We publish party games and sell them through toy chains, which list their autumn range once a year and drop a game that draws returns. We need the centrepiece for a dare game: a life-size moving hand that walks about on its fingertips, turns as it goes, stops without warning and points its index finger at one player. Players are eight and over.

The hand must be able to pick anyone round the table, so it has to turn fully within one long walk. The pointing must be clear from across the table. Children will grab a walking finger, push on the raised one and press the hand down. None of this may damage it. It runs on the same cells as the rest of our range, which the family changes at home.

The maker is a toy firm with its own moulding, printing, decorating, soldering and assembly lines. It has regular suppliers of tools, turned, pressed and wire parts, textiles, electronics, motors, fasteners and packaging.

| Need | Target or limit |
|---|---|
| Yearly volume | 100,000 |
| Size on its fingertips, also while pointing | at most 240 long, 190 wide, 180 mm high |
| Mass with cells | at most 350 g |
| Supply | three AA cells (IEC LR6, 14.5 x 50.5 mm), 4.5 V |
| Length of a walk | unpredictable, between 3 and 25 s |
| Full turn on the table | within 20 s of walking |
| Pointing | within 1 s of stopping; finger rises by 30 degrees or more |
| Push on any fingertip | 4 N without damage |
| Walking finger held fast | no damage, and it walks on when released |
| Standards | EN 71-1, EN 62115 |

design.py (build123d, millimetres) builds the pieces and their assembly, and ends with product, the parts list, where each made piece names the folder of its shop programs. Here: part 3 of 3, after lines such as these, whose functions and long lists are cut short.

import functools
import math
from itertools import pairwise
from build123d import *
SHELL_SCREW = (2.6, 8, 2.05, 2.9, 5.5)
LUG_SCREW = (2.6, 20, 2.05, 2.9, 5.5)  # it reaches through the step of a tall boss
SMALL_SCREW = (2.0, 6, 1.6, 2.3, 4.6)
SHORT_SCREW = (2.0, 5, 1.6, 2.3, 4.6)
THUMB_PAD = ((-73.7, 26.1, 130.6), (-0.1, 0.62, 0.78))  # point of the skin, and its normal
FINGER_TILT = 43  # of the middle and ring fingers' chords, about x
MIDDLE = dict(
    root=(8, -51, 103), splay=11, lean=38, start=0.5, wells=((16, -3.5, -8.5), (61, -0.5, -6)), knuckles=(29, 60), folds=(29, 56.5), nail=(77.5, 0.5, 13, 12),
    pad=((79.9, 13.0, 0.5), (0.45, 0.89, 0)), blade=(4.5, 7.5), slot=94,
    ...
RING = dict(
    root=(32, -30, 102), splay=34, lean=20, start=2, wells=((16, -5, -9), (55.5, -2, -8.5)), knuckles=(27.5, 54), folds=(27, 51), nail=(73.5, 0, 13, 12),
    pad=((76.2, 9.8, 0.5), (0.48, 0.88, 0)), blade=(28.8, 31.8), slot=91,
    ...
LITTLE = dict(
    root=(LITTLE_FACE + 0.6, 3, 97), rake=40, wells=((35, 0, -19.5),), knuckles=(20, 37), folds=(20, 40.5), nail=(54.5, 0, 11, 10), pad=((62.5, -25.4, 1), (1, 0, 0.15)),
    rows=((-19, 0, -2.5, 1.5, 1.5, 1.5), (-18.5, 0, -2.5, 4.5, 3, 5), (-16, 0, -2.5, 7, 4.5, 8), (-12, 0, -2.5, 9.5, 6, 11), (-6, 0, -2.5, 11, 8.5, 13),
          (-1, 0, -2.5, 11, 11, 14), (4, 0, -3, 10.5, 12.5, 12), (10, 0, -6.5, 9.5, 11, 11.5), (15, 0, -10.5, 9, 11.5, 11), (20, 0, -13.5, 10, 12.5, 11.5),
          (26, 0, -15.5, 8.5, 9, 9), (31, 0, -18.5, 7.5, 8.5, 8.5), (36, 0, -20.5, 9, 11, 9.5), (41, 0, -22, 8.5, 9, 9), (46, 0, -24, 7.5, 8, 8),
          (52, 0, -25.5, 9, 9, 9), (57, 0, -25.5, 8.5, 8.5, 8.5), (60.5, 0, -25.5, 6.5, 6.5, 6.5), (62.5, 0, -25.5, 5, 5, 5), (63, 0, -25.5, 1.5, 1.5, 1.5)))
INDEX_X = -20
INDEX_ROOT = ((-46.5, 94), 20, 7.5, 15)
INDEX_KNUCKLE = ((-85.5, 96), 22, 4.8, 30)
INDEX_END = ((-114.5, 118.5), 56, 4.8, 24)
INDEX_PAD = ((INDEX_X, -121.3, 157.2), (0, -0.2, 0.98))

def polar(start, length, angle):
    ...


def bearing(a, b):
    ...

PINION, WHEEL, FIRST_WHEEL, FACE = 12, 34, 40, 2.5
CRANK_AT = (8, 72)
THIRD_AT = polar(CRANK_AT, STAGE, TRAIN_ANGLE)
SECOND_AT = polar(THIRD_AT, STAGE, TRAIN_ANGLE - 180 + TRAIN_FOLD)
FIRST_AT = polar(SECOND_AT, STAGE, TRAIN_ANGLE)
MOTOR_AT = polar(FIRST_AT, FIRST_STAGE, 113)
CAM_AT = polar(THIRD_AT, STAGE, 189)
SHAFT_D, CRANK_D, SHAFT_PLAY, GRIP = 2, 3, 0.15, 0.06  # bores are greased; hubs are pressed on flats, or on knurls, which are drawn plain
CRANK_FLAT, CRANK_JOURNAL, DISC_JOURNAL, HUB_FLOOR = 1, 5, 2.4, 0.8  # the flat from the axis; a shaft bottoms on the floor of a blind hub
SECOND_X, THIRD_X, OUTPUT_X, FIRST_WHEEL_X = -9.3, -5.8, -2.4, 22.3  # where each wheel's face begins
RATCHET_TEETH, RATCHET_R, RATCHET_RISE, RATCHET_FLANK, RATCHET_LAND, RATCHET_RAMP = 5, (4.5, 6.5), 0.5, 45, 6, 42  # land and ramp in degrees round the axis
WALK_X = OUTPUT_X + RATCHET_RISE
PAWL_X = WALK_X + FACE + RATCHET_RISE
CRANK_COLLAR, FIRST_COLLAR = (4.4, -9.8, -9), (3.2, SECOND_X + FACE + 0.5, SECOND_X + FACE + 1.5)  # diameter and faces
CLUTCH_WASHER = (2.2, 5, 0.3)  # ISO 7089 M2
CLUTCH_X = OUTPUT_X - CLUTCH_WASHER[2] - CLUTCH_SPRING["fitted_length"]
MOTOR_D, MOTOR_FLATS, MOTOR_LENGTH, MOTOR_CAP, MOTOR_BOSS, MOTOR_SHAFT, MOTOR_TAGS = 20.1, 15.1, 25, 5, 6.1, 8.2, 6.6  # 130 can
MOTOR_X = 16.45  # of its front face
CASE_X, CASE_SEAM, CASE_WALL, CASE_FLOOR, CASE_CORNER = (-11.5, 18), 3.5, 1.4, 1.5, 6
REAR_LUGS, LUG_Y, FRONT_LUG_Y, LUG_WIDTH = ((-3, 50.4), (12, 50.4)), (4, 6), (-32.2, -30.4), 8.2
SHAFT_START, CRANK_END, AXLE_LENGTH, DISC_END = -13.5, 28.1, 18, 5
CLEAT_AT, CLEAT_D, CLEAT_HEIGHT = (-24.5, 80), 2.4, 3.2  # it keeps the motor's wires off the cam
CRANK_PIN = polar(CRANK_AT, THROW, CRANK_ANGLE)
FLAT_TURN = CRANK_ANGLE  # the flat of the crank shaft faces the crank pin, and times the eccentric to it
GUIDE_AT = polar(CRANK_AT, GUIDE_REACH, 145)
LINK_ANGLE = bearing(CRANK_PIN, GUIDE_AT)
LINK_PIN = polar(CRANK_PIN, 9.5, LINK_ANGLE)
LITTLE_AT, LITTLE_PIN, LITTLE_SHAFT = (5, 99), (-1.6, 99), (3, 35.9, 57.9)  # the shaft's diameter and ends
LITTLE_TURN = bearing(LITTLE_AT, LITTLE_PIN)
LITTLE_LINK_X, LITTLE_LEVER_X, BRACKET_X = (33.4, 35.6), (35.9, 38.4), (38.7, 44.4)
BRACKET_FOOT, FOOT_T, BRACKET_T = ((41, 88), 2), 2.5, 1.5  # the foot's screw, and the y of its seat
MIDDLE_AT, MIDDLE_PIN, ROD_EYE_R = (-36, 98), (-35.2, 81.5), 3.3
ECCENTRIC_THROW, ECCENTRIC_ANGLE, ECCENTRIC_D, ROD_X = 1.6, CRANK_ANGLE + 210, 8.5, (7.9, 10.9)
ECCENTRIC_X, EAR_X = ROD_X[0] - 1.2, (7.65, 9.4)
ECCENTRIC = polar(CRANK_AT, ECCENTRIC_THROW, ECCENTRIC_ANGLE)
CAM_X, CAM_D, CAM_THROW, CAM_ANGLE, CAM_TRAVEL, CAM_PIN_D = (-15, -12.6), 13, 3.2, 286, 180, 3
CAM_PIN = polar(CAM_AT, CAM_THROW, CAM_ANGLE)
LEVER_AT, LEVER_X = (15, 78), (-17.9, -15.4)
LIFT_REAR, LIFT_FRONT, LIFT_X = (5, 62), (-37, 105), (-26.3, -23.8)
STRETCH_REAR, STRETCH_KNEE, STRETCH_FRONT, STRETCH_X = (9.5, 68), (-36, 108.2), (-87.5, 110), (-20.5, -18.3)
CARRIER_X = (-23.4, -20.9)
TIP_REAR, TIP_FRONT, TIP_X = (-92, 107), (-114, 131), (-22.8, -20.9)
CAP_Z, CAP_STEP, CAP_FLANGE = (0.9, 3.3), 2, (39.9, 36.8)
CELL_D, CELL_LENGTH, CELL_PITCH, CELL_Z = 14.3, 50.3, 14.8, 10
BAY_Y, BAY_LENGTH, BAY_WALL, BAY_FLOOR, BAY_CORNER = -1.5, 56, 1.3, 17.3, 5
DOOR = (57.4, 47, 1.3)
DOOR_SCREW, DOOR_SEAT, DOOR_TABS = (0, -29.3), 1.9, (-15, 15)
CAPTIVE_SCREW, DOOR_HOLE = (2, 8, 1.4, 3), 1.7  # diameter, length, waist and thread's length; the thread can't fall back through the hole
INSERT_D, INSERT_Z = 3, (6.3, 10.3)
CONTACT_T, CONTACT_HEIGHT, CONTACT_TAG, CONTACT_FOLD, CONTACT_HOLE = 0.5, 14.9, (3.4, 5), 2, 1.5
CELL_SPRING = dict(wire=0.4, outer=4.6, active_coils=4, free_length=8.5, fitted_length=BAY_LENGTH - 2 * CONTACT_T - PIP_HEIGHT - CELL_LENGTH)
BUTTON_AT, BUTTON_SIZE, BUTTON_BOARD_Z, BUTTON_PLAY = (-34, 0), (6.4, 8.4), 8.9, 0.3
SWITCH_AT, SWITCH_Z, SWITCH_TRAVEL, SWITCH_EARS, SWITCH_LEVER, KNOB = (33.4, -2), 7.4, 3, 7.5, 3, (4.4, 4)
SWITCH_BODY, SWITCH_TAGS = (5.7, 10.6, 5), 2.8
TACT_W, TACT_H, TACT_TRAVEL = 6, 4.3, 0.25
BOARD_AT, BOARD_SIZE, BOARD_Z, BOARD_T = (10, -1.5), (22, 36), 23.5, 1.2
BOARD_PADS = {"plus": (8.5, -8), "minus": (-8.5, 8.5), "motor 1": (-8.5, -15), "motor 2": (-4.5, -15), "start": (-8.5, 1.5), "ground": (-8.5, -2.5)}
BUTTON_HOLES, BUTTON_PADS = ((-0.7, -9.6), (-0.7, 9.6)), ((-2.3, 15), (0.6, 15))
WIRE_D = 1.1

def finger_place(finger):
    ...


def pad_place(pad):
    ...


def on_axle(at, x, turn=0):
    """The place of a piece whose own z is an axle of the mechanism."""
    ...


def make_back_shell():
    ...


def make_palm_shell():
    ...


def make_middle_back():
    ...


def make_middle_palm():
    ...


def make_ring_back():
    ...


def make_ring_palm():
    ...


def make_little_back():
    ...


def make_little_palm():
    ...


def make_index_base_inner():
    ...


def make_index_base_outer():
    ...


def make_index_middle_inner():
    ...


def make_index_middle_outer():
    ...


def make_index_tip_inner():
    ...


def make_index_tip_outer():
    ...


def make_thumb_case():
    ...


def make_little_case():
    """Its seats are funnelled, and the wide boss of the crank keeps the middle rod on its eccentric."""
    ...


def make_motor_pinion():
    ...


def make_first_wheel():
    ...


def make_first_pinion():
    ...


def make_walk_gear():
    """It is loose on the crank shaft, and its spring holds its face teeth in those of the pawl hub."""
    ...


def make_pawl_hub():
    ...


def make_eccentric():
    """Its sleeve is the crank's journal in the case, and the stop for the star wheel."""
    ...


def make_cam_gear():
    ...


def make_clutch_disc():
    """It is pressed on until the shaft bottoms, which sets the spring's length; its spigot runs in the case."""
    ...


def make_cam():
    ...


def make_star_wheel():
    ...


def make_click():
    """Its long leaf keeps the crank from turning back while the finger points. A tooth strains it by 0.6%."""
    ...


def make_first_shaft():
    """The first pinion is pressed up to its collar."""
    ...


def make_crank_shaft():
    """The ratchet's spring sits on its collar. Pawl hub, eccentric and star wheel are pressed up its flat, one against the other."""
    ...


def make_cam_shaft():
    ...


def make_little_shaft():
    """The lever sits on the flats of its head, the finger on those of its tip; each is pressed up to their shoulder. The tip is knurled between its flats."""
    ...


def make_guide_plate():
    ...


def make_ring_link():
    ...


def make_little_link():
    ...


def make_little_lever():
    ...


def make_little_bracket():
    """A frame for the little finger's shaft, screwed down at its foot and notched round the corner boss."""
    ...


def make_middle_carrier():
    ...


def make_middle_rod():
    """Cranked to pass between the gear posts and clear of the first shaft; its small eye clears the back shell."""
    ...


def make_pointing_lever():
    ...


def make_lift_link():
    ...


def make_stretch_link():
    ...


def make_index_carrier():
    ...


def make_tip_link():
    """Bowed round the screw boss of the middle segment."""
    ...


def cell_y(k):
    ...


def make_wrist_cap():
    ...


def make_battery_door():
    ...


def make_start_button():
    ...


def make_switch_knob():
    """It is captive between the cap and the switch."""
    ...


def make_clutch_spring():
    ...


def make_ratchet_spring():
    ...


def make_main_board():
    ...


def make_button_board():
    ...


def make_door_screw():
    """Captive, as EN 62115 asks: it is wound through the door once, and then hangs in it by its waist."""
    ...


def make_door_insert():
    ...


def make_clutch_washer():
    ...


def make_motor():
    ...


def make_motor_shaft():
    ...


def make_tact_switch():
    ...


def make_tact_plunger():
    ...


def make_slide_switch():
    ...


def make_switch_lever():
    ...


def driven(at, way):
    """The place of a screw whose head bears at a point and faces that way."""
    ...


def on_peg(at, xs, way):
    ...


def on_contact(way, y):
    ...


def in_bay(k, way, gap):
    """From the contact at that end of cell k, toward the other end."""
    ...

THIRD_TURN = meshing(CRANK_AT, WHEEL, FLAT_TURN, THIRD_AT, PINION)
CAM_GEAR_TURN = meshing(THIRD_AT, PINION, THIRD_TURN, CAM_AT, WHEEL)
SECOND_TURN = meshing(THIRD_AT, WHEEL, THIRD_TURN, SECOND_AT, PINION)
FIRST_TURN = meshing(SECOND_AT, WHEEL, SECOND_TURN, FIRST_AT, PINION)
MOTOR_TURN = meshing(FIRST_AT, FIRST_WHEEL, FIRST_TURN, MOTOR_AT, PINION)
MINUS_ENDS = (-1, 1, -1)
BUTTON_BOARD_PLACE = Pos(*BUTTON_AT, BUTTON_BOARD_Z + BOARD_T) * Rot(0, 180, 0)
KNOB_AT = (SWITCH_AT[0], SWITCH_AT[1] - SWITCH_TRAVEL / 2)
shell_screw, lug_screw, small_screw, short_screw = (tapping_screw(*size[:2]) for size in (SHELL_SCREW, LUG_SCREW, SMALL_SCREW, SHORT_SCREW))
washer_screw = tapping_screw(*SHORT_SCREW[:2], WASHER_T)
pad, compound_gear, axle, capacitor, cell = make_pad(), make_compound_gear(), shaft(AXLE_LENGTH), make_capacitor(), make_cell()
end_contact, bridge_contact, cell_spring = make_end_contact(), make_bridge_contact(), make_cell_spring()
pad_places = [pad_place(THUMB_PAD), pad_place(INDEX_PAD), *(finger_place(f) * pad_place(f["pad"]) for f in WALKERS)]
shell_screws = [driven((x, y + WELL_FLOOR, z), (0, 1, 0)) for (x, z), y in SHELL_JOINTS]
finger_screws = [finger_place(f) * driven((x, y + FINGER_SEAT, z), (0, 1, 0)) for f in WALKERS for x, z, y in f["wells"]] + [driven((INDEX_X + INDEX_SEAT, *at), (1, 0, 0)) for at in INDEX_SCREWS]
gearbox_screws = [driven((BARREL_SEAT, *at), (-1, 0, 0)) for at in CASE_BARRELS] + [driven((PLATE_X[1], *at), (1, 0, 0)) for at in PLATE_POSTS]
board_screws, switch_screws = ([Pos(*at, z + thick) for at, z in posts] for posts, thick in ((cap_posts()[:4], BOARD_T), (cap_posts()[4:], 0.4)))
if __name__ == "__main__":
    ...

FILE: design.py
    link_screws = [on_peg(MIDDLE_PIN, ROD_X, 1), on_peg(CRANK_PIN, RING["blade"], 1), on_peg(GUIDE_AT, RING["blade"], 1),
                   on_peg(LINK_PIN, LITTLE_LINK_X, 1), on_peg(LITTLE_PIN, LITTLE_LINK_X, -1), on_peg(LEVER_AT, LEVER_X, -1), on_peg(STRETCH_REAR, STRETCH_X, -1),
                   on_peg(INDEX_ROOT[0], CARRIER_X, -1), on_peg(LIFT_REAR, LIFT_X, -1), on_peg(LIFT_FRONT, LIFT_X, -1)]
    assembly = Compound(children=[
        Location() * make_back_shell(),  # Back shell-1
        Location() * make_palm_shell(),  # Palm shell-1
        finger_place(MIDDLE) * make_middle_back(),  # Middle finger back-1
        finger_place(MIDDLE) * make_middle_palm(),  # Middle finger palm-1
        finger_place(RING) * make_ring_back(),  # Ring finger back-1
        finger_place(RING) * make_ring_palm(),  # Ring finger palm-1
        finger_place(LITTLE) * make_little_back(),  # Little finger back-1
        finger_place(LITTLE) * make_little_palm(),  # Little finger palm-1
        Location() * make_index_base_inner(),  # Index base inner-1
        Location() * make_index_base_outer(),  # Index base outer-1
        Location() * make_index_middle_inner(),  # Index middle inner-1
        Location() * make_index_middle_outer(),  # Index middle outer-1
        Location() * make_index_tip_inner(),  # Index tip inner-1
        Location() * make_index_tip_outer(),  # Index tip outer-1
        *[place * pad for place in pad_places],  # Pad
        Location() * make_thumb_case(),  # Thumb case-1
        Location() * make_little_case(),  # Little case-1
        on_axle(MOTOR_AT, MOTOR_X) * make_motor(),  # Motor-1
        on_axle(MOTOR_AT, MOTOR_X) * make_motor_shaft(),  # Motor shaft-1
        *[on_axle(MOTOR_AT, MOTOR_X, turn) * capacitor for turn in (0, 180)],  # Capacitor
        on_axle(MOTOR_AT, MOTOR_X + MOTOR_SHAFT + HUB_FLOOR - 6.9, MOTOR_TURN) * make_motor_pinion(),  # Motor pinion-1
        on_axle(FIRST_AT, FIRST_WHEEL_X, FIRST_TURN) * make_first_wheel(),  # First wheel-1
        on_axle(FIRST_AT, SHAFT_START) * make_first_shaft(),  # First shaft-1
        on_axle(FIRST_AT, SECOND_X - 0.5, FIRST_TURN) * make_first_pinion(),  # First pinion-1
        on_axle(SECOND_AT, SECOND_X, SECOND_TURN) * compound_gear,  # Compound gear-1
        on_axle(THIRD_AT, THIRD_X, THIRD_TURN) * compound_gear,  # Compound gear-2
        *[on_axle(at, SHAFT_START) * axle for at in (SECOND_AT, THIRD_AT)],  # Axle
        on_axle(CRANK_AT, SHAFT_START, FLAT_TURN) * make_crank_shaft(),  # Crank shaft-1
        on_axle(CRANK_AT, CRANK_COLLAR[2]) * make_ratchet_spring(),  # Ratchet spring-1
        on_axle(CRANK_AT, WALK_X, FLAT_TURN) * make_walk_gear(),  # Walk gear-1
        on_axle(CRANK_AT, PAWL_X, FLAT_TURN) * make_pawl_hub(),  # Pawl hub-1
        on_axle(CRANK_AT, ECCENTRIC_X, FLAT_TURN) * make_eccentric(),  # Eccentric-1
        Location() * make_star_wheel(),  # Star wheel-1
        Location() * make_click(),  # Click-1
        Location() * make_guide_plate(),  # Guide plate-1
        on_axle(CAM_AT, CAM_X[0] + HUB_FLOOR) * make_cam_shaft(),  # Cam shaft-1
        on_axle(CAM_AT, CAM_X[0], CAM_ANGLE) * make_cam(),  # Cam-1
        on_axle(CAM_AT, CLUTCH_X) * make_clutch_spring(),  # Clutch spring-1
        on_axle(CAM_AT, OUTPUT_X - CLUTCH_WASHER[2]) * make_clutch_washer(),  # Clutch washer-1
        on_axle(CAM_AT, OUTPUT_X, CAM_GEAR_TURN) * make_cam_gear(),  # Cam gear-1
        on_axle(CAM_AT, OUTPUT_X + FACE) * make_clutch_disc(),  # Clutch disc-1
        Location() * make_middle_rod(),  # Middle rod-1
        Location() * make_middle_carrier(),  # Middle carrier-1
        Location() * make_ring_link(),  # Ring link-1
        Location() * make_little_link(),  # Little link-1
        Location() * make_little_lever(),  # Little lever-1
        on_axle(LITTLE_AT, LITTLE_SHAFT[1], LITTLE_TURN) * make_little_shaft(),  # Little shaft-1
        Location() * make_little_bracket(),  # Little bracket-1
        Location() * make_pointing_lever(),  # Pointing lever-1
        Location() * make_lift_link(),  # Lift link-1
        Location() * make_stretch_link(),  # Stretch link-1
        Location() * make_index_carrier(),  # Index carrier-1
        Location() * make_tip_link(),  # Tip link-1
        Location() * make_wrist_cap(),  # Wrist cap-1
        Location() * make_battery_door(),  # Battery door-1
        Pos(*BUTTON_AT) * make_start_button(),  # Start button-1
        BUTTON_BOARD_PLACE * make_button_board(),  # Button board-1
        BUTTON_BOARD_PLACE * Pos(0, 0, BOARD_T) * Rot(0, 0, 90) * make_tact_switch(),  # Start switch-1
        BUTTON_BOARD_PLACE * Pos(0, 0, BOARD_T) * make_tact_plunger(),  # Start switch plunger-1
        Pos(*SWITCH_AT, SWITCH_Z) * make_slide_switch(),  # Power switch-1
        Pos(*KNOB_AT, SWITCH_Z) * make_switch_lever(),  # Power switch lever-1
        Pos(*KNOB_AT) * make_switch_knob(),  # Switch knob-1
        Pos(*BOARD_AT, BOARD_Z) * make_main_board(),  # Main board-1
        *[on_contact(way, cell_y(1 - way)) * end_contact for way in (1, -1)],  # End contact
        *[on_contact(way, BAY_Y + way * CELL_PITCH / 2) * bridge_contact for way in (1, -1)],  # Bridge contact
        *[in_bay(k, way, 0) * cell_spring for k, way in enumerate(MINUS_ENDS)],  # Cell spring
        *[in_bay(k, way, CELL_SPRING["fitted_length"]) * cell for k, way in enumerate(MINUS_ENDS)],  # Cell
        *[place * shell_screw for place in shell_screws],  # Shell screw
        *[driven((x, LUG_Y[1], z), (0, 1, 0)) * lug_screw for x, z in REAR_LUGS],  # Lug screw
        *[place * small_screw for place in finger_screws],  # Finger screw
        *[place * small_screw for place in gearbox_screws],  # Gearbox screw
        *[place * washer_screw for place in link_screws],  # Link screw
        *[place * small_screw for place in board_screws],  # Board screw
        *[place * short_screw for place in switch_screws],  # Switch screw
        driven((BRACKET_FOOT[0][0], BRACKET_FOOT[1] + FOOT_T, BRACKET_FOOT[0][1]), (0, 1, 0)) * shell_screw,  # Bracket screw-1
        driven((*DOOR_SCREW, INSERT_Z[0]), (0, 0, -1)) * make_door_insert(),  # Door insert-1
        driven((*DOOR_SCREW, DOOR_SEAT), (0, 0, -1)) * make_door_screw(),  # Door screw-1
    ])

    GREEN, WHITE, CREAM = "#2f9e4f plastic", "#f0f0ec plastic", "#e9e6c8 plastic"
    X, Y, Z = [1, 0, 0], [0, 1, 0], [0, 0, 1]
    DRAW = [0, *polar((0, 0), 1, 90 - FINGER_TILT)]  # the line along which the middle and ring fingers close

    def made(material, finish, *names, **more):
        return {name: {"folder": name.lower().replace(" ", "_"), "material": material, "finish": finish, **more} for name in names}

    def copies(name, *numbers):
        return [f"{name}-{k}" for k in numbers]

    def hinge(name, on, at, x, swing=None, **more):
        return {"name": name, "type": "hinge", "on": on, "moves": name, "at": [x, *at], "axis": X, **({"range": swing} if swing else {}), **more}

    def loop(first, second, at, xs, slot=None):
        return {"between": [first, second], "at": [sum(xs) / 2, *at], "axis": X, **({"type": "slot", "along": [0, *polar((0, 0), 1, slot)]} if slot else {})}

    def put(names, way, sign=1, travel=40):
        return {"put": names if isinstance(names, list) else [names], "from": [sign * v for v in way], "travel": travel}

    def wire(colour, *points):
        return {"d": WIRE_D, "finish": f"{colour} plastic", "through": [["hand", list(p), *([list(way[0])] if way else [])] for p, *way in points]}

    def board_pad(name):
        return (BOARD_AT[0] + BOARD_PADS[name][0], BOARD_AT[1] + BOARD_PADS[name][1], BOARD_Z + BOARD_T), (0, 0, -1)

    def button_pad(k):
        return (BUTTON_AT[0] - BUTTON_PADS[k][0], BUTTON_AT[1] + BUTTON_PADS[k][1], BUTTON_BOARD_Z + BOARD_T), Z

    def switch_tag(k, way):
        return (SWITCH_AT[0] - 0.75, SWITCH_AT[1] + k * SWITCH_TAGS, SWITCH_Z + SWITCH_BODY[2] + 1.2), (way, 0, 0)

    def contact_tag(way):
        return (way * (BAY_LENGTH - CONTACT_T) / 2, cell_y(1 - way), BAY_FLOOR + CONTACT_TAG[1]), Z

    def motor_tag(way):
        return (MOTOR_X - MOTOR_LENGTH - 3, MOTOR_AT[0] + way * MOTOR_TAGS, MOTOR_AT[1]), (-1, 0, 0)

    def cleat(k):
        return [((CASE_X[0] - 0.7 - k * (WIRE_D + 0.1), CLEAT_AT[0], CLEAT_AT[1] + z), (0, 0, -1)) for z in (2, -2)]

    MOTOR = "small brushed DC motor 130, 6 V, 12500 rpm, knurled shaft"
    TACT = "tactile switch 6 x 6 x 4.3, surface mount, 1.6 N"
    SLIDE = "miniature slide switch with screw ears, SPDT, 1 A 30 V"
    SPRUNG = ("Bridge contact-2", "Bridge contact-1", "End contact-2")
    product = {
        "name": "Creepy hand",
        "yearly": 100000,
        "pieces": {
            **made("ABS", GREEN, "Back shell", "Palm shell", "Middle finger back", "Middle finger palm", "Ring finger back", "Ring finger palm", "Little finger back",
                   "Little finger palm", "Index base inner", "Index base outer", "Index middle inner", "Index middle outer", "Index tip inner", "Index tip outer",
                   "Wrist cap", "Battery door", "Start button", "Switch knob", "Little bracket"),
            **made("acetal (POM)", GREEN, "Middle carrier", "Ring link", "Little link", "Little lever", "Lift link", "Stretch link", "Index carrier", "Tip link"),
            **made("ABS", WHITE, "Thumb case", "Little case", "Guide plate"),
            **made("acetal (POM)", WHITE, "Motor pinion", "First wheel", "First pinion", "Compound gear", "Walk gear", "Eccentric", "Star wheel", "Cam", "Cam gear", "Middle rod"),
            **made("PA6", WHITE, "Clutch disc", "Pawl hub"),
            **made("acetal (POM)", WHITE, "Click", flexible=True),
            **made("PA6", CREAM, "Pointing lever"),
            **made("TPE", "#23233a rubber", "Pad"),
            **made("cold-heading steel C10C", "nickel", "First shaft", "Crank shaft", "Cam shaft", "Little shaft"),
            **made("steel DC01", "nickel", "End contact"),
            **made("steel DC01", "nickel", "Bridge contact", set=True),
            **made("spring steel", "nickel", "Cell spring", "Clutch spring", "Ratchet spring"),
            **made("FR4", "#17603a plastic", "Main board"),
            **made("FR4", "#a8622a plastic", "Button board"),
            "Motor": {"bought": MOTOR, "finish": "zinc steel", "material": "steel", "grams": 16.6},
            "Motor shaft": {"bought": MOTOR, "finish": "steel", "material": "steel", "grams": 0.27},
            "Capacitor": {"bought": "ceramic disc capacitor 100 nF 50 V", "finish": "#d9822b plastic", "material": "ceramic", "grams": 0.15},
            "Start switch": {"bought": TACT, "finish": "black plastic", "grams": 0.2},
            "Start switch plunger": {"bought": TACT, "finish": "black plastic", "grams": 0.02},
            "Power switch": {"bought": SLIDE, "finish": "zinc steel", "material": "steel", "grams": 1},
            "Power switch lever": {"bought": SLIDE, "finish": "black plastic", "grams": 0.06},
            "Cell": {"bought": "CELL AA", "grams": 23},
            "Clutch washer": {"bought": "ISO7089 M2"},
            "Axle": {"bought": f"ISO2338 {SHAFT_D}x{AXLE_LENGTH}"},
            **{name: {"bought": f"TAPPING {d:g}x{length}"} for names, (d, length, *_) in (
                (("Shell screw", "Bracket screw"), SHELL_SCREW), (("Lug screw",), LUG_SCREW), (("Finger screw", "Gearbox screw", "Board screw"), SMALL_SCREW),
                (("Switch screw",), SHORT_SCREW)) for name in names},
            "Door insert": {"bought": "INSERT M2x4"},
            "Door screw": {"bought": "captive pan-head screw M2 x 8, waisted, cross recess", "finish": "nickel", "material": "steel", "grams": 0.22,
                           "threads": [{"male": True, "d": CAPTIVE_SCREW[0], "pitch": 0.4, "from": [0, 0, CAPTIVE_SCREW[3] - CAPTIVE_SCREW[1]], "to": [0, 0, -CAPTIVE_SCREW[1]]}]},
            "Link screw": {"bought": "washer-head tapping screw 2 x 5, cross recess", "finish": "nickel", "material": "steel", "grams": 0.28,
                           "threads": [{"male": True, "d": SHORT_SCREW[0], "pitch": -0.9, "from": [0, 0, 0], "to": [0, 0, -SHORT_SCREW[1]]}]},
        },
        "bodies": {
            "hand": ["Back shell-1"],
            "rotor": ["Motor shaft-1", "Motor pinion-1"],
            "first gear": ["First shaft-1", "First wheel-1", "First pinion-1"],
            "second gear": ["Compound gear-1"],
            "third gear": ["Compound gear-2"],
            "crank": ["Crank shaft-1", "Pawl hub-1", "Eccentric-1", "Star wheel-1", "Ratchet spring-1", "Link screw-2"],
            "walk gear": ["Walk gear-1"],
            "cam gear": ["Cam gear-1", "Clutch washer-1"],
            "cam": ["Cam shaft-1", "Cam-1", "Clutch disc-1", "Clutch spring-1"],
            "middle rod": ["Middle rod-1"],
            "middle finger": ["Middle carrier-1", "Middle finger back-1", "Middle finger palm-1", "Pad-3", "Link screw-1", *copies("Finger screw", 1, 2)],
            "ring finger": ["Ring link-1", "Ring finger back-1", "Ring finger palm-1", "Pad-4", "Link screw-4", *copies("Finger screw", 3, 4)],
            "little link": ["Little link-1"],
            "little finger": ["Little shaft-1", "Little lever-1", "Little finger back-1", "Little finger palm-1", "Pad-5", "Link screw-5", "Finger screw-5"],
            "pointing lever": ["Pointing lever-1", *copies("Link screw", 7, 9)],
            "lift link": ["Lift link-1"],
            "stretch link": ["Stretch link-1"],
            "tip link": ["Tip link-1"],
            "index root": ["Index carrier-1", "Index base inner-1", "Index base outer-1", "Link screw-10", "Finger screw-6"],
            "index knuckle": ["Index middle inner-1", "Index middle outer-1", "Finger screw-7"],
            "index tip": ["Index tip inner-1", "Index tip outer-1", "Pad-2", "Finger screw-8"],
            "start button": ["Start button-1"],
            "start plunger": ["Start switch plunger-1"],
            "power switch": ["Switch knob-1", "Power switch lever-1"],
        },
        "joins": [
            *([part, axle, "press"] for axle, parts in {
                "Motor shaft-1": ["Motor pinion-1"], "First shaft-1": ["First wheel-1", "First pinion-1"], "Crank shaft-1": ["Pawl hub-1", "Eccentric-1", "Star wheel-1"],
                "Cam shaft-1": ["Cam-1", "Clutch disc-1"], "Little shaft-1": ["Little lever-1", "Little finger palm-1", "Little finger back-1"]}.items() for part in parts),
            *([f"Pad-{k}", seat, "snap"] for k, seat in ((1, "Palm shell-1"), (3, "Middle finger palm-1"), (4, "Ring finger palm-1"))),
            *([f"Cell spring-{k}", plate, "solder"] for k, plate in enumerate(SPRUNG, 1)),
            *([name, "Motor-1", "solder"] for name in copies("Capacitor", 1, 2)),
            ["Start switch-1", "Button board-1", "solder"],
            ["Door insert-1", "Wrist cap-1", "press"],
        ],

        "joints": [
            hinge("crank", "hand", CRANK_AT, CASE_SEAM),
            {"name": "ratchet", "type": "slide", "on": "crank", "moves": "walk gear", "at": [WALK_X, *CRANK_AT], "axis": X, "range": [-RATCHET_RISE, 0]},
            hinge("third gear", "hand", THIRD_AT, THIRD_X),
            hinge("second gear", "hand", SECOND_AT, SECOND_X),
            hinge("first gear", "hand", FIRST_AT, CASE_SEAM),
            hinge("rotor", "hand", MOTOR_AT, MOTOR_X),
            hinge("cam gear", "hand", CAM_AT, OUTPUT_X),
            hinge("cam", "hand", CAM_AT, CASE_X[0], [-CAM_TRAVEL, 0], holds_by=["Clutch disc-1", "Cam gear-1"]),
            hinge("middle rod", "crank", ECCENTRIC, sum(ROD_X) / 2),
            hinge("middle finger", "hand", MIDDLE_AT, sum(MIDDLE["blade"]) / 2),
            hinge("ring finger", "crank", CRANK_PIN, sum(RING["blade"]) / 2),
            hinge("little link", "ring finger", LINK_PIN, sum(LITTLE_LINK_X) / 2),
            hinge("little finger", "hand", LITTLE_AT, sum(BRACKET_X) / 2),
            hinge("pointing lever", "hand", LEVER_AT, sum(LEVER_X) / 2),
            hinge("lift link", "pointing lever", LIFT_REAR, sum(LIFT_X) / 2),
            hinge("index root", "hand", INDEX_ROOT[0], sum(CARRIER_X) / 2),
            hinge("stretch link", "pointing lever", STRETCH_REAR, sum(STRETCH_X) / 2),
            hinge("index knuckle", "index root", INDEX_KNUCKLE[0], INDEX_X),
            hinge("tip link", "stretch link", TIP_REAR, sum(TIP_X) / 2),
            hinge("index tip", "index knuckle", INDEX_END[0], INDEX_X),
            {"name": "start button", "type": "slide", "on": "hand", "moves": "start button", "at": [*BUTTON_AT, CAP_Z[1]], "axis": Z, "range": [0, BUTTON_PLAY + TACT_TRAVEL],
             "holds_by": "hand"},
            {"name": "start plunger", "type": "slide", "on": "hand", "moves": "start plunger", "at": [*BUTTON_AT, BUTTON_BOARD_Z], "axis": Z, "range": [0, TACT_TRAVEL]},
            {"name": "power switch", "type": "slide", "on": "hand", "moves": "power switch", "at": [*KNOB_AT, SWITCH_Z], "axis": Y, "range": [0, SWITCH_TRAVEL],
             "holds_by": ["Power switch lever-1", "Power switch-1"]},
        ],
        "stops": [{"joint": "cam", "at": at, "between": ["Cam-1", "Thumb case-1"]} for at in (-CAM_TRAVEL, 0)] +
                 [{"joint": "power switch", "at": at, "between": ["Power switch lever-1", "Power switch-1"]} for at in (0, SWITCH_TRAVEL)] +
                 [{"joint": "start button", "at": 0, "between": ["Start button-1", "Wrist cap-1"]}, {"joint": "start button", "at": BUTTON_PLAY + TACT_TRAVEL, "between": ["Start button-1", "Start switch plunger-1"]}] +
                 [{"joint": "start plunger", "at": TACT_TRAVEL, "between": ["Start switch plunger-1", "Start switch-1"]}],
        "followers": [{"joint": "start plunger", "between": ["Start switch plunger-1", "Start button-1"], "toward": -1},
                      {"joint": "ratchet", "between": ["Walk gear-1", "Pawl hub-1"], "toward": 1}],
        "loops": [
            loop("middle rod", "middle finger", MIDDLE_PIN, ROD_X),
            loop("ring finger", "hand", GUIDE_AT, RING["blade"], LINK_ANGLE),
            loop("little link", "little finger", LITTLE_PIN, LITTLE_LINK_X),
            loop("pointing lever", "cam", CAM_PIN, LEVER_X, bearing(LEVER_AT, CAM_PIN)),
            loop("lift link", "index root", LIFT_FRONT, LIFT_X),
            loop("stretch link", "index knuckle", STRETCH_FRONT, STRETCH_X),
            loop("tip link", "index tip", TIP_FRONT, TIP_X),
        ],
        "couples": [
            {"follows": "third gear", "drive": "crank", "ratio": -WHEEL / PINION, "between": ["Compound gear-2", "Walk gear-1"]},
            {"follows": "second gear", "drive": "third gear", "ratio": -WHEEL / PINION, "between": ["Compound gear-1", "Compound gear-2"]},
            {"follows": "first gear", "drive": "second gear", "ratio": -WHEEL / PINION, "between": ["First pinion-1", "Compound gear-1"]},
            {"follows": "rotor", "drive": "first gear", "ratio": -FIRST_WHEEL / PINION, "between": ["Motor pinion-1", "First wheel-1"]},
            {"follows": "cam gear", "drive": "third gear", "ratio": -PINION / WHEEL, "between": ["Cam gear-1", "Compound gear-2"]},
        ],
        "bends": [["Click-1", "Star wheel-1"]],
        "springs": [{"copy": "Clutch spring-1", "from": ["cam", [CLUTCH_X, *CAM_AT]], "to": ["cam gear", [OUTPUT_X - CLUTCH_WASHER[2], *CAM_AT]]},
                    {"copy": "Ratchet spring-1", "from": ["crank", [CRANK_COLLAR[2], *CRANK_AT]], "to": ["walk gear", [WALK_X, *CRANK_AT]]}],
        # On three cells the motor stalls at 2.6 mN m, and gives 1 mN m at 5800 rpm; four stages pass on two thirds, of which the slip clutch
        # takes 11 mN m. Of the 120 mN m that are left at stall the ratchet lets 70 through. Forward the hand walks for a random 4 to 22 seconds,
        # and the slip clutch holds the cam on its first stop. In half a second of reverse the ratchet frees the crank, and the slip clutch drags
        # the cam to its other stop. The one motor is listed once, at the crank
        "drives": [{"joint": "crank", "by": ["Motor-1", "Motor shaft-1"], "rated": 0.04, "peak": 0.07, "speed": 460}],
        "tools": [{"on": "Pad-2", "at": list(INDEX_PAD[0]), "payload_kg": 0}],
        # One rail: 4.5 V from three AA cells, 0.3 A walking and 0.7 A stalled. Plus runs through the power switch, which is the stop,
        # to the resettable fuse on the main board. Its controller reads the start switch over one pair of wires, and its bridge drives
        # the motor both ways over another, whose slack lets the cap lift clear. The wires are soldered, with no plugs.
        "cables": [
            wire("red", contact_tag(1), ((25.5, -13, 25.5),), ((26, -8, 22.5),), ((29.7, -4.5, 19.3),), ((30.6, -2.5, 15.5),), switch_tag(0, 1)),
            wire("red", switch_tag(1, -1), ((30.6, 1.5, 15.5),), ((29.7, 2.5, 19.3),), ((25, 1, 24),), ((21, -5, 30),), board_pad("plus")),
            wire("black", contact_tag(-1), ((-22, 12.5, 27),), ((-4, 8, 31),), board_pad("minus")),
            wire("red", button_pad(0), ((-31, 9, 15),), ((-30.1, 2, 19.4),), ((-22, 0.5, 25),), ((-4, 0, 30),), board_pad("start")),
            wire("black", button_pad(1), ((-33, 8, 15),), ((-30.1, -1.5, 19.4),), ((-22, -3.5, 25),), ((-4, -4, 30),), board_pad("ground")),
            wire("red", motor_tag(-1), ((-15.5, -24, 89.5),), *cleat(0), ((-12.5, -30.5, 68),), ((-13, -31, 56),), ((-16, -22, 42),), ((-15, 4, 38),), ((-5, 9, 38),), ((-2, -8, 37),), board_pad("motor 1")),
            wire("black", motor_tag(1), ((-16.3, -13, 90),), ((-16, -21, 87),), *cleat(1), ((-14, -30.5, 68),), ((-15, -31, 56),), ((-19, -22, 42),), ((-18, 7, 39),), ((-2, 12, 39),), ((3, -8, 38),), board_pad("motor 2")),
        ],
        "order": [
            {"group": "cam", "steps": [put("Cam shaft-1", X), put("Cam-1", X, -1)]},
            {"group": "crank", "steps": [put(name, X) for name in ("Crank shaft-1", "Ratchet spring-1", "Walk gear-1", "Pawl hub-1", "Eccentric-1")]},
            {"group": "first gear", "steps": [put("First shaft-1", X), put("First pinion-1", X, -1)]},
            {"group": "little finger", "steps": [
                put("Little bracket-1", Y), put("Little lever-1", X, -1), put("Little shaft-1", X, -1), put("Little finger palm-1", X), put("Pad-5", X),
                put("Little finger back-1", X), put("Finger screw-5", X, -1), put("Little link-1", X, -1), put("Link screw-5", X, -1)]},
            {"group": "motor", "steps": [put(["Motor-1", "Motor shaft-1"], X), put(copies("Capacitor", 1, 2), X, -1)]},
            {"group": "gearbox", "steps": [
                put("Thumb case-1", X), put(copies("Axle", 1, 2), X), put("@cam", X, -1), put("@first gear", X), put("Compound gear-1", X), put("Compound gear-2", X),
                put("Clutch spring-1", X), put("Clutch washer-1", X), put("Cam gear-1", X), put("Clutch disc-1", X), put("@crank", X),
                put("@motor", X), put("Middle carrier-1", X), put("Middle rod-1", X), put("Link screw-1", X),
                put("Little case-1", X), put(copies("Gearbox screw", 1, 2, 3), X, -1), put("Motor pinion-1", X), put("First wheel-1", X), put("Click-1", X), put("Star wheel-1", X),
                put("Guide plate-1", X), put(copies("Gearbox screw", 4, 5), X), put("Ring link-1", X), put(copies("Link screw", 2, 3), X), put("@little finger", X),
                put("Link screw-4", X), put("Pointing lever-1", X, -1), put("Stretch link-1", X, -1), put("Index carrier-1", X, -1), put(copies("Link screw", 6, 7, 8), X, -1),
                put("Lift link-1", X, -1), put(copies("Link screw", 9, 10), X, -1)]},
            {"group": "start switch", "steps": [put("Button board-1", Z), put(["Start switch-1", "Start switch plunger-1"], Z, -1)]},
            {"group": "power switch", "steps": [put(["Power switch-1", "Power switch lever-1"], Z), put("Switch knob-1", Z, -1)]},
            *({"group": f"contact {k}", "steps": [put(plate, Z), put(f"Cell spring-{k}", X, -way)]} for k, (plate, way) in enumerate(zip(SPRUNG, MINUS_ENDS), 1)),
            {"group": "wrist", "steps": [
                put("Wrist cap-1", Z), put("Door insert-1", Z, -1), put("End contact-1", Z, -1), *(put(f"@contact {k}", Z, -1) for k in (1, 2, 3)), put("Start button-1", Z),
                put("@start switch", Z), put("@power switch", Z), put("Main board-1", Z), put(copies("Board screw", 1, 2, 3, 4) + copies("Switch screw", 1, 2), Z)]},
            {"group": "palm", "steps": [put("Palm shell-1", Y), put("Pad-1", THUMB_PAD[1])]},
            *({"group": f"{name} palm", "steps": [put(f"{name.capitalize()} finger palm-1", DRAW), put(f"Pad-{k}", list((finger_place(f) * pad_place(f["pad"])).z_axis.direction))]}
              for name, k, f in (("middle", 3, MIDDLE), ("ring", 4, RING))),
            {"group": "index tip", "steps": [put(name, X) for name in ("Index tip outer-1", "Tip link-1", "Pad-2", "Index tip inner-1", "Finger screw-8")]},
            put("Back shell-1", Y), {"put": ["@gearbox"], "path": [[0, 8.8, 0], [0, 9, 19], [0, 170, 0]]}, put([*copies("Lug screw", 1, 2), "Bracket screw-1"], Y),
            put("@index tip", X, -1), put("Index middle inner-1", X), put("Index middle outer-1", X, -1), put("Finger screw-7", X),
            put("Index base outer-1", X, -1), {"put": ["Index base inner-1"], "path": [[11, 0, 0], [0, 0, 50]]}, put("Finger screw-6", X),
            *(step for name, f, screws in (("middle", MIDDLE, (1, 2)), ("ring", RING, (3, 4))) for step in (
                put(f"{name.capitalize()} finger back-1", DRAW, -1), put(f"@{name} palm", list((finger_place(f) * Rot(0, 0, -30)).y_axis.direction)), put(copies("Finger screw", *screws), DRAW))),
            put("@wrist", Y, travel=90), put("@palm", Y, travel=90), put(copies("Shell screw", *range(1, 8)), Y, travel=80), put(copies("Cell", 1, 2, 3), Z, -1),
            {"put": ["Battery door-1"], "turn": {"at": [0, BAY_Y + DOOR[1] / 2, CAP_Z[0] + DOOR[2]], "axis": X, "angle": 15}, "from": [0, -1, -0.27], "travel": 60}, put("Door screw-1", Z, -1),
        ],
        "show": [{"move": {"power switch": SWITCH_TRAVEL}, "seconds": 0.3}, {"move": {"start button": BUTTON_PLAY + TACT_TRAVEL}, "seconds": 0.2}, {"move": {"start button": 0}, "seconds": 0.2},
                 {"move": {"crank": 1080}, "seconds": 3, "steady": True}, {"move": {"cam": -CAM_TRAVEL}, "seconds": 1.2},
                 {"move": {"crank": 1080 + CAM_TRAVEL, "cam": 0}, "seconds": 0.6, "steady": True}, {"move": {"crank": 1440}, "seconds": 0.6, "steady": True}],
        "spec": {"grams": 315, "volts": 4.5,  # the mass is an estimate
                 "loads": [{"joint": "crank", "newton_metres": 0.12}, *({"on": f"Pad-{k}", "newtons": 4, "way": [0, 0, -1]} for k in (3, 4, 5))]},
    }
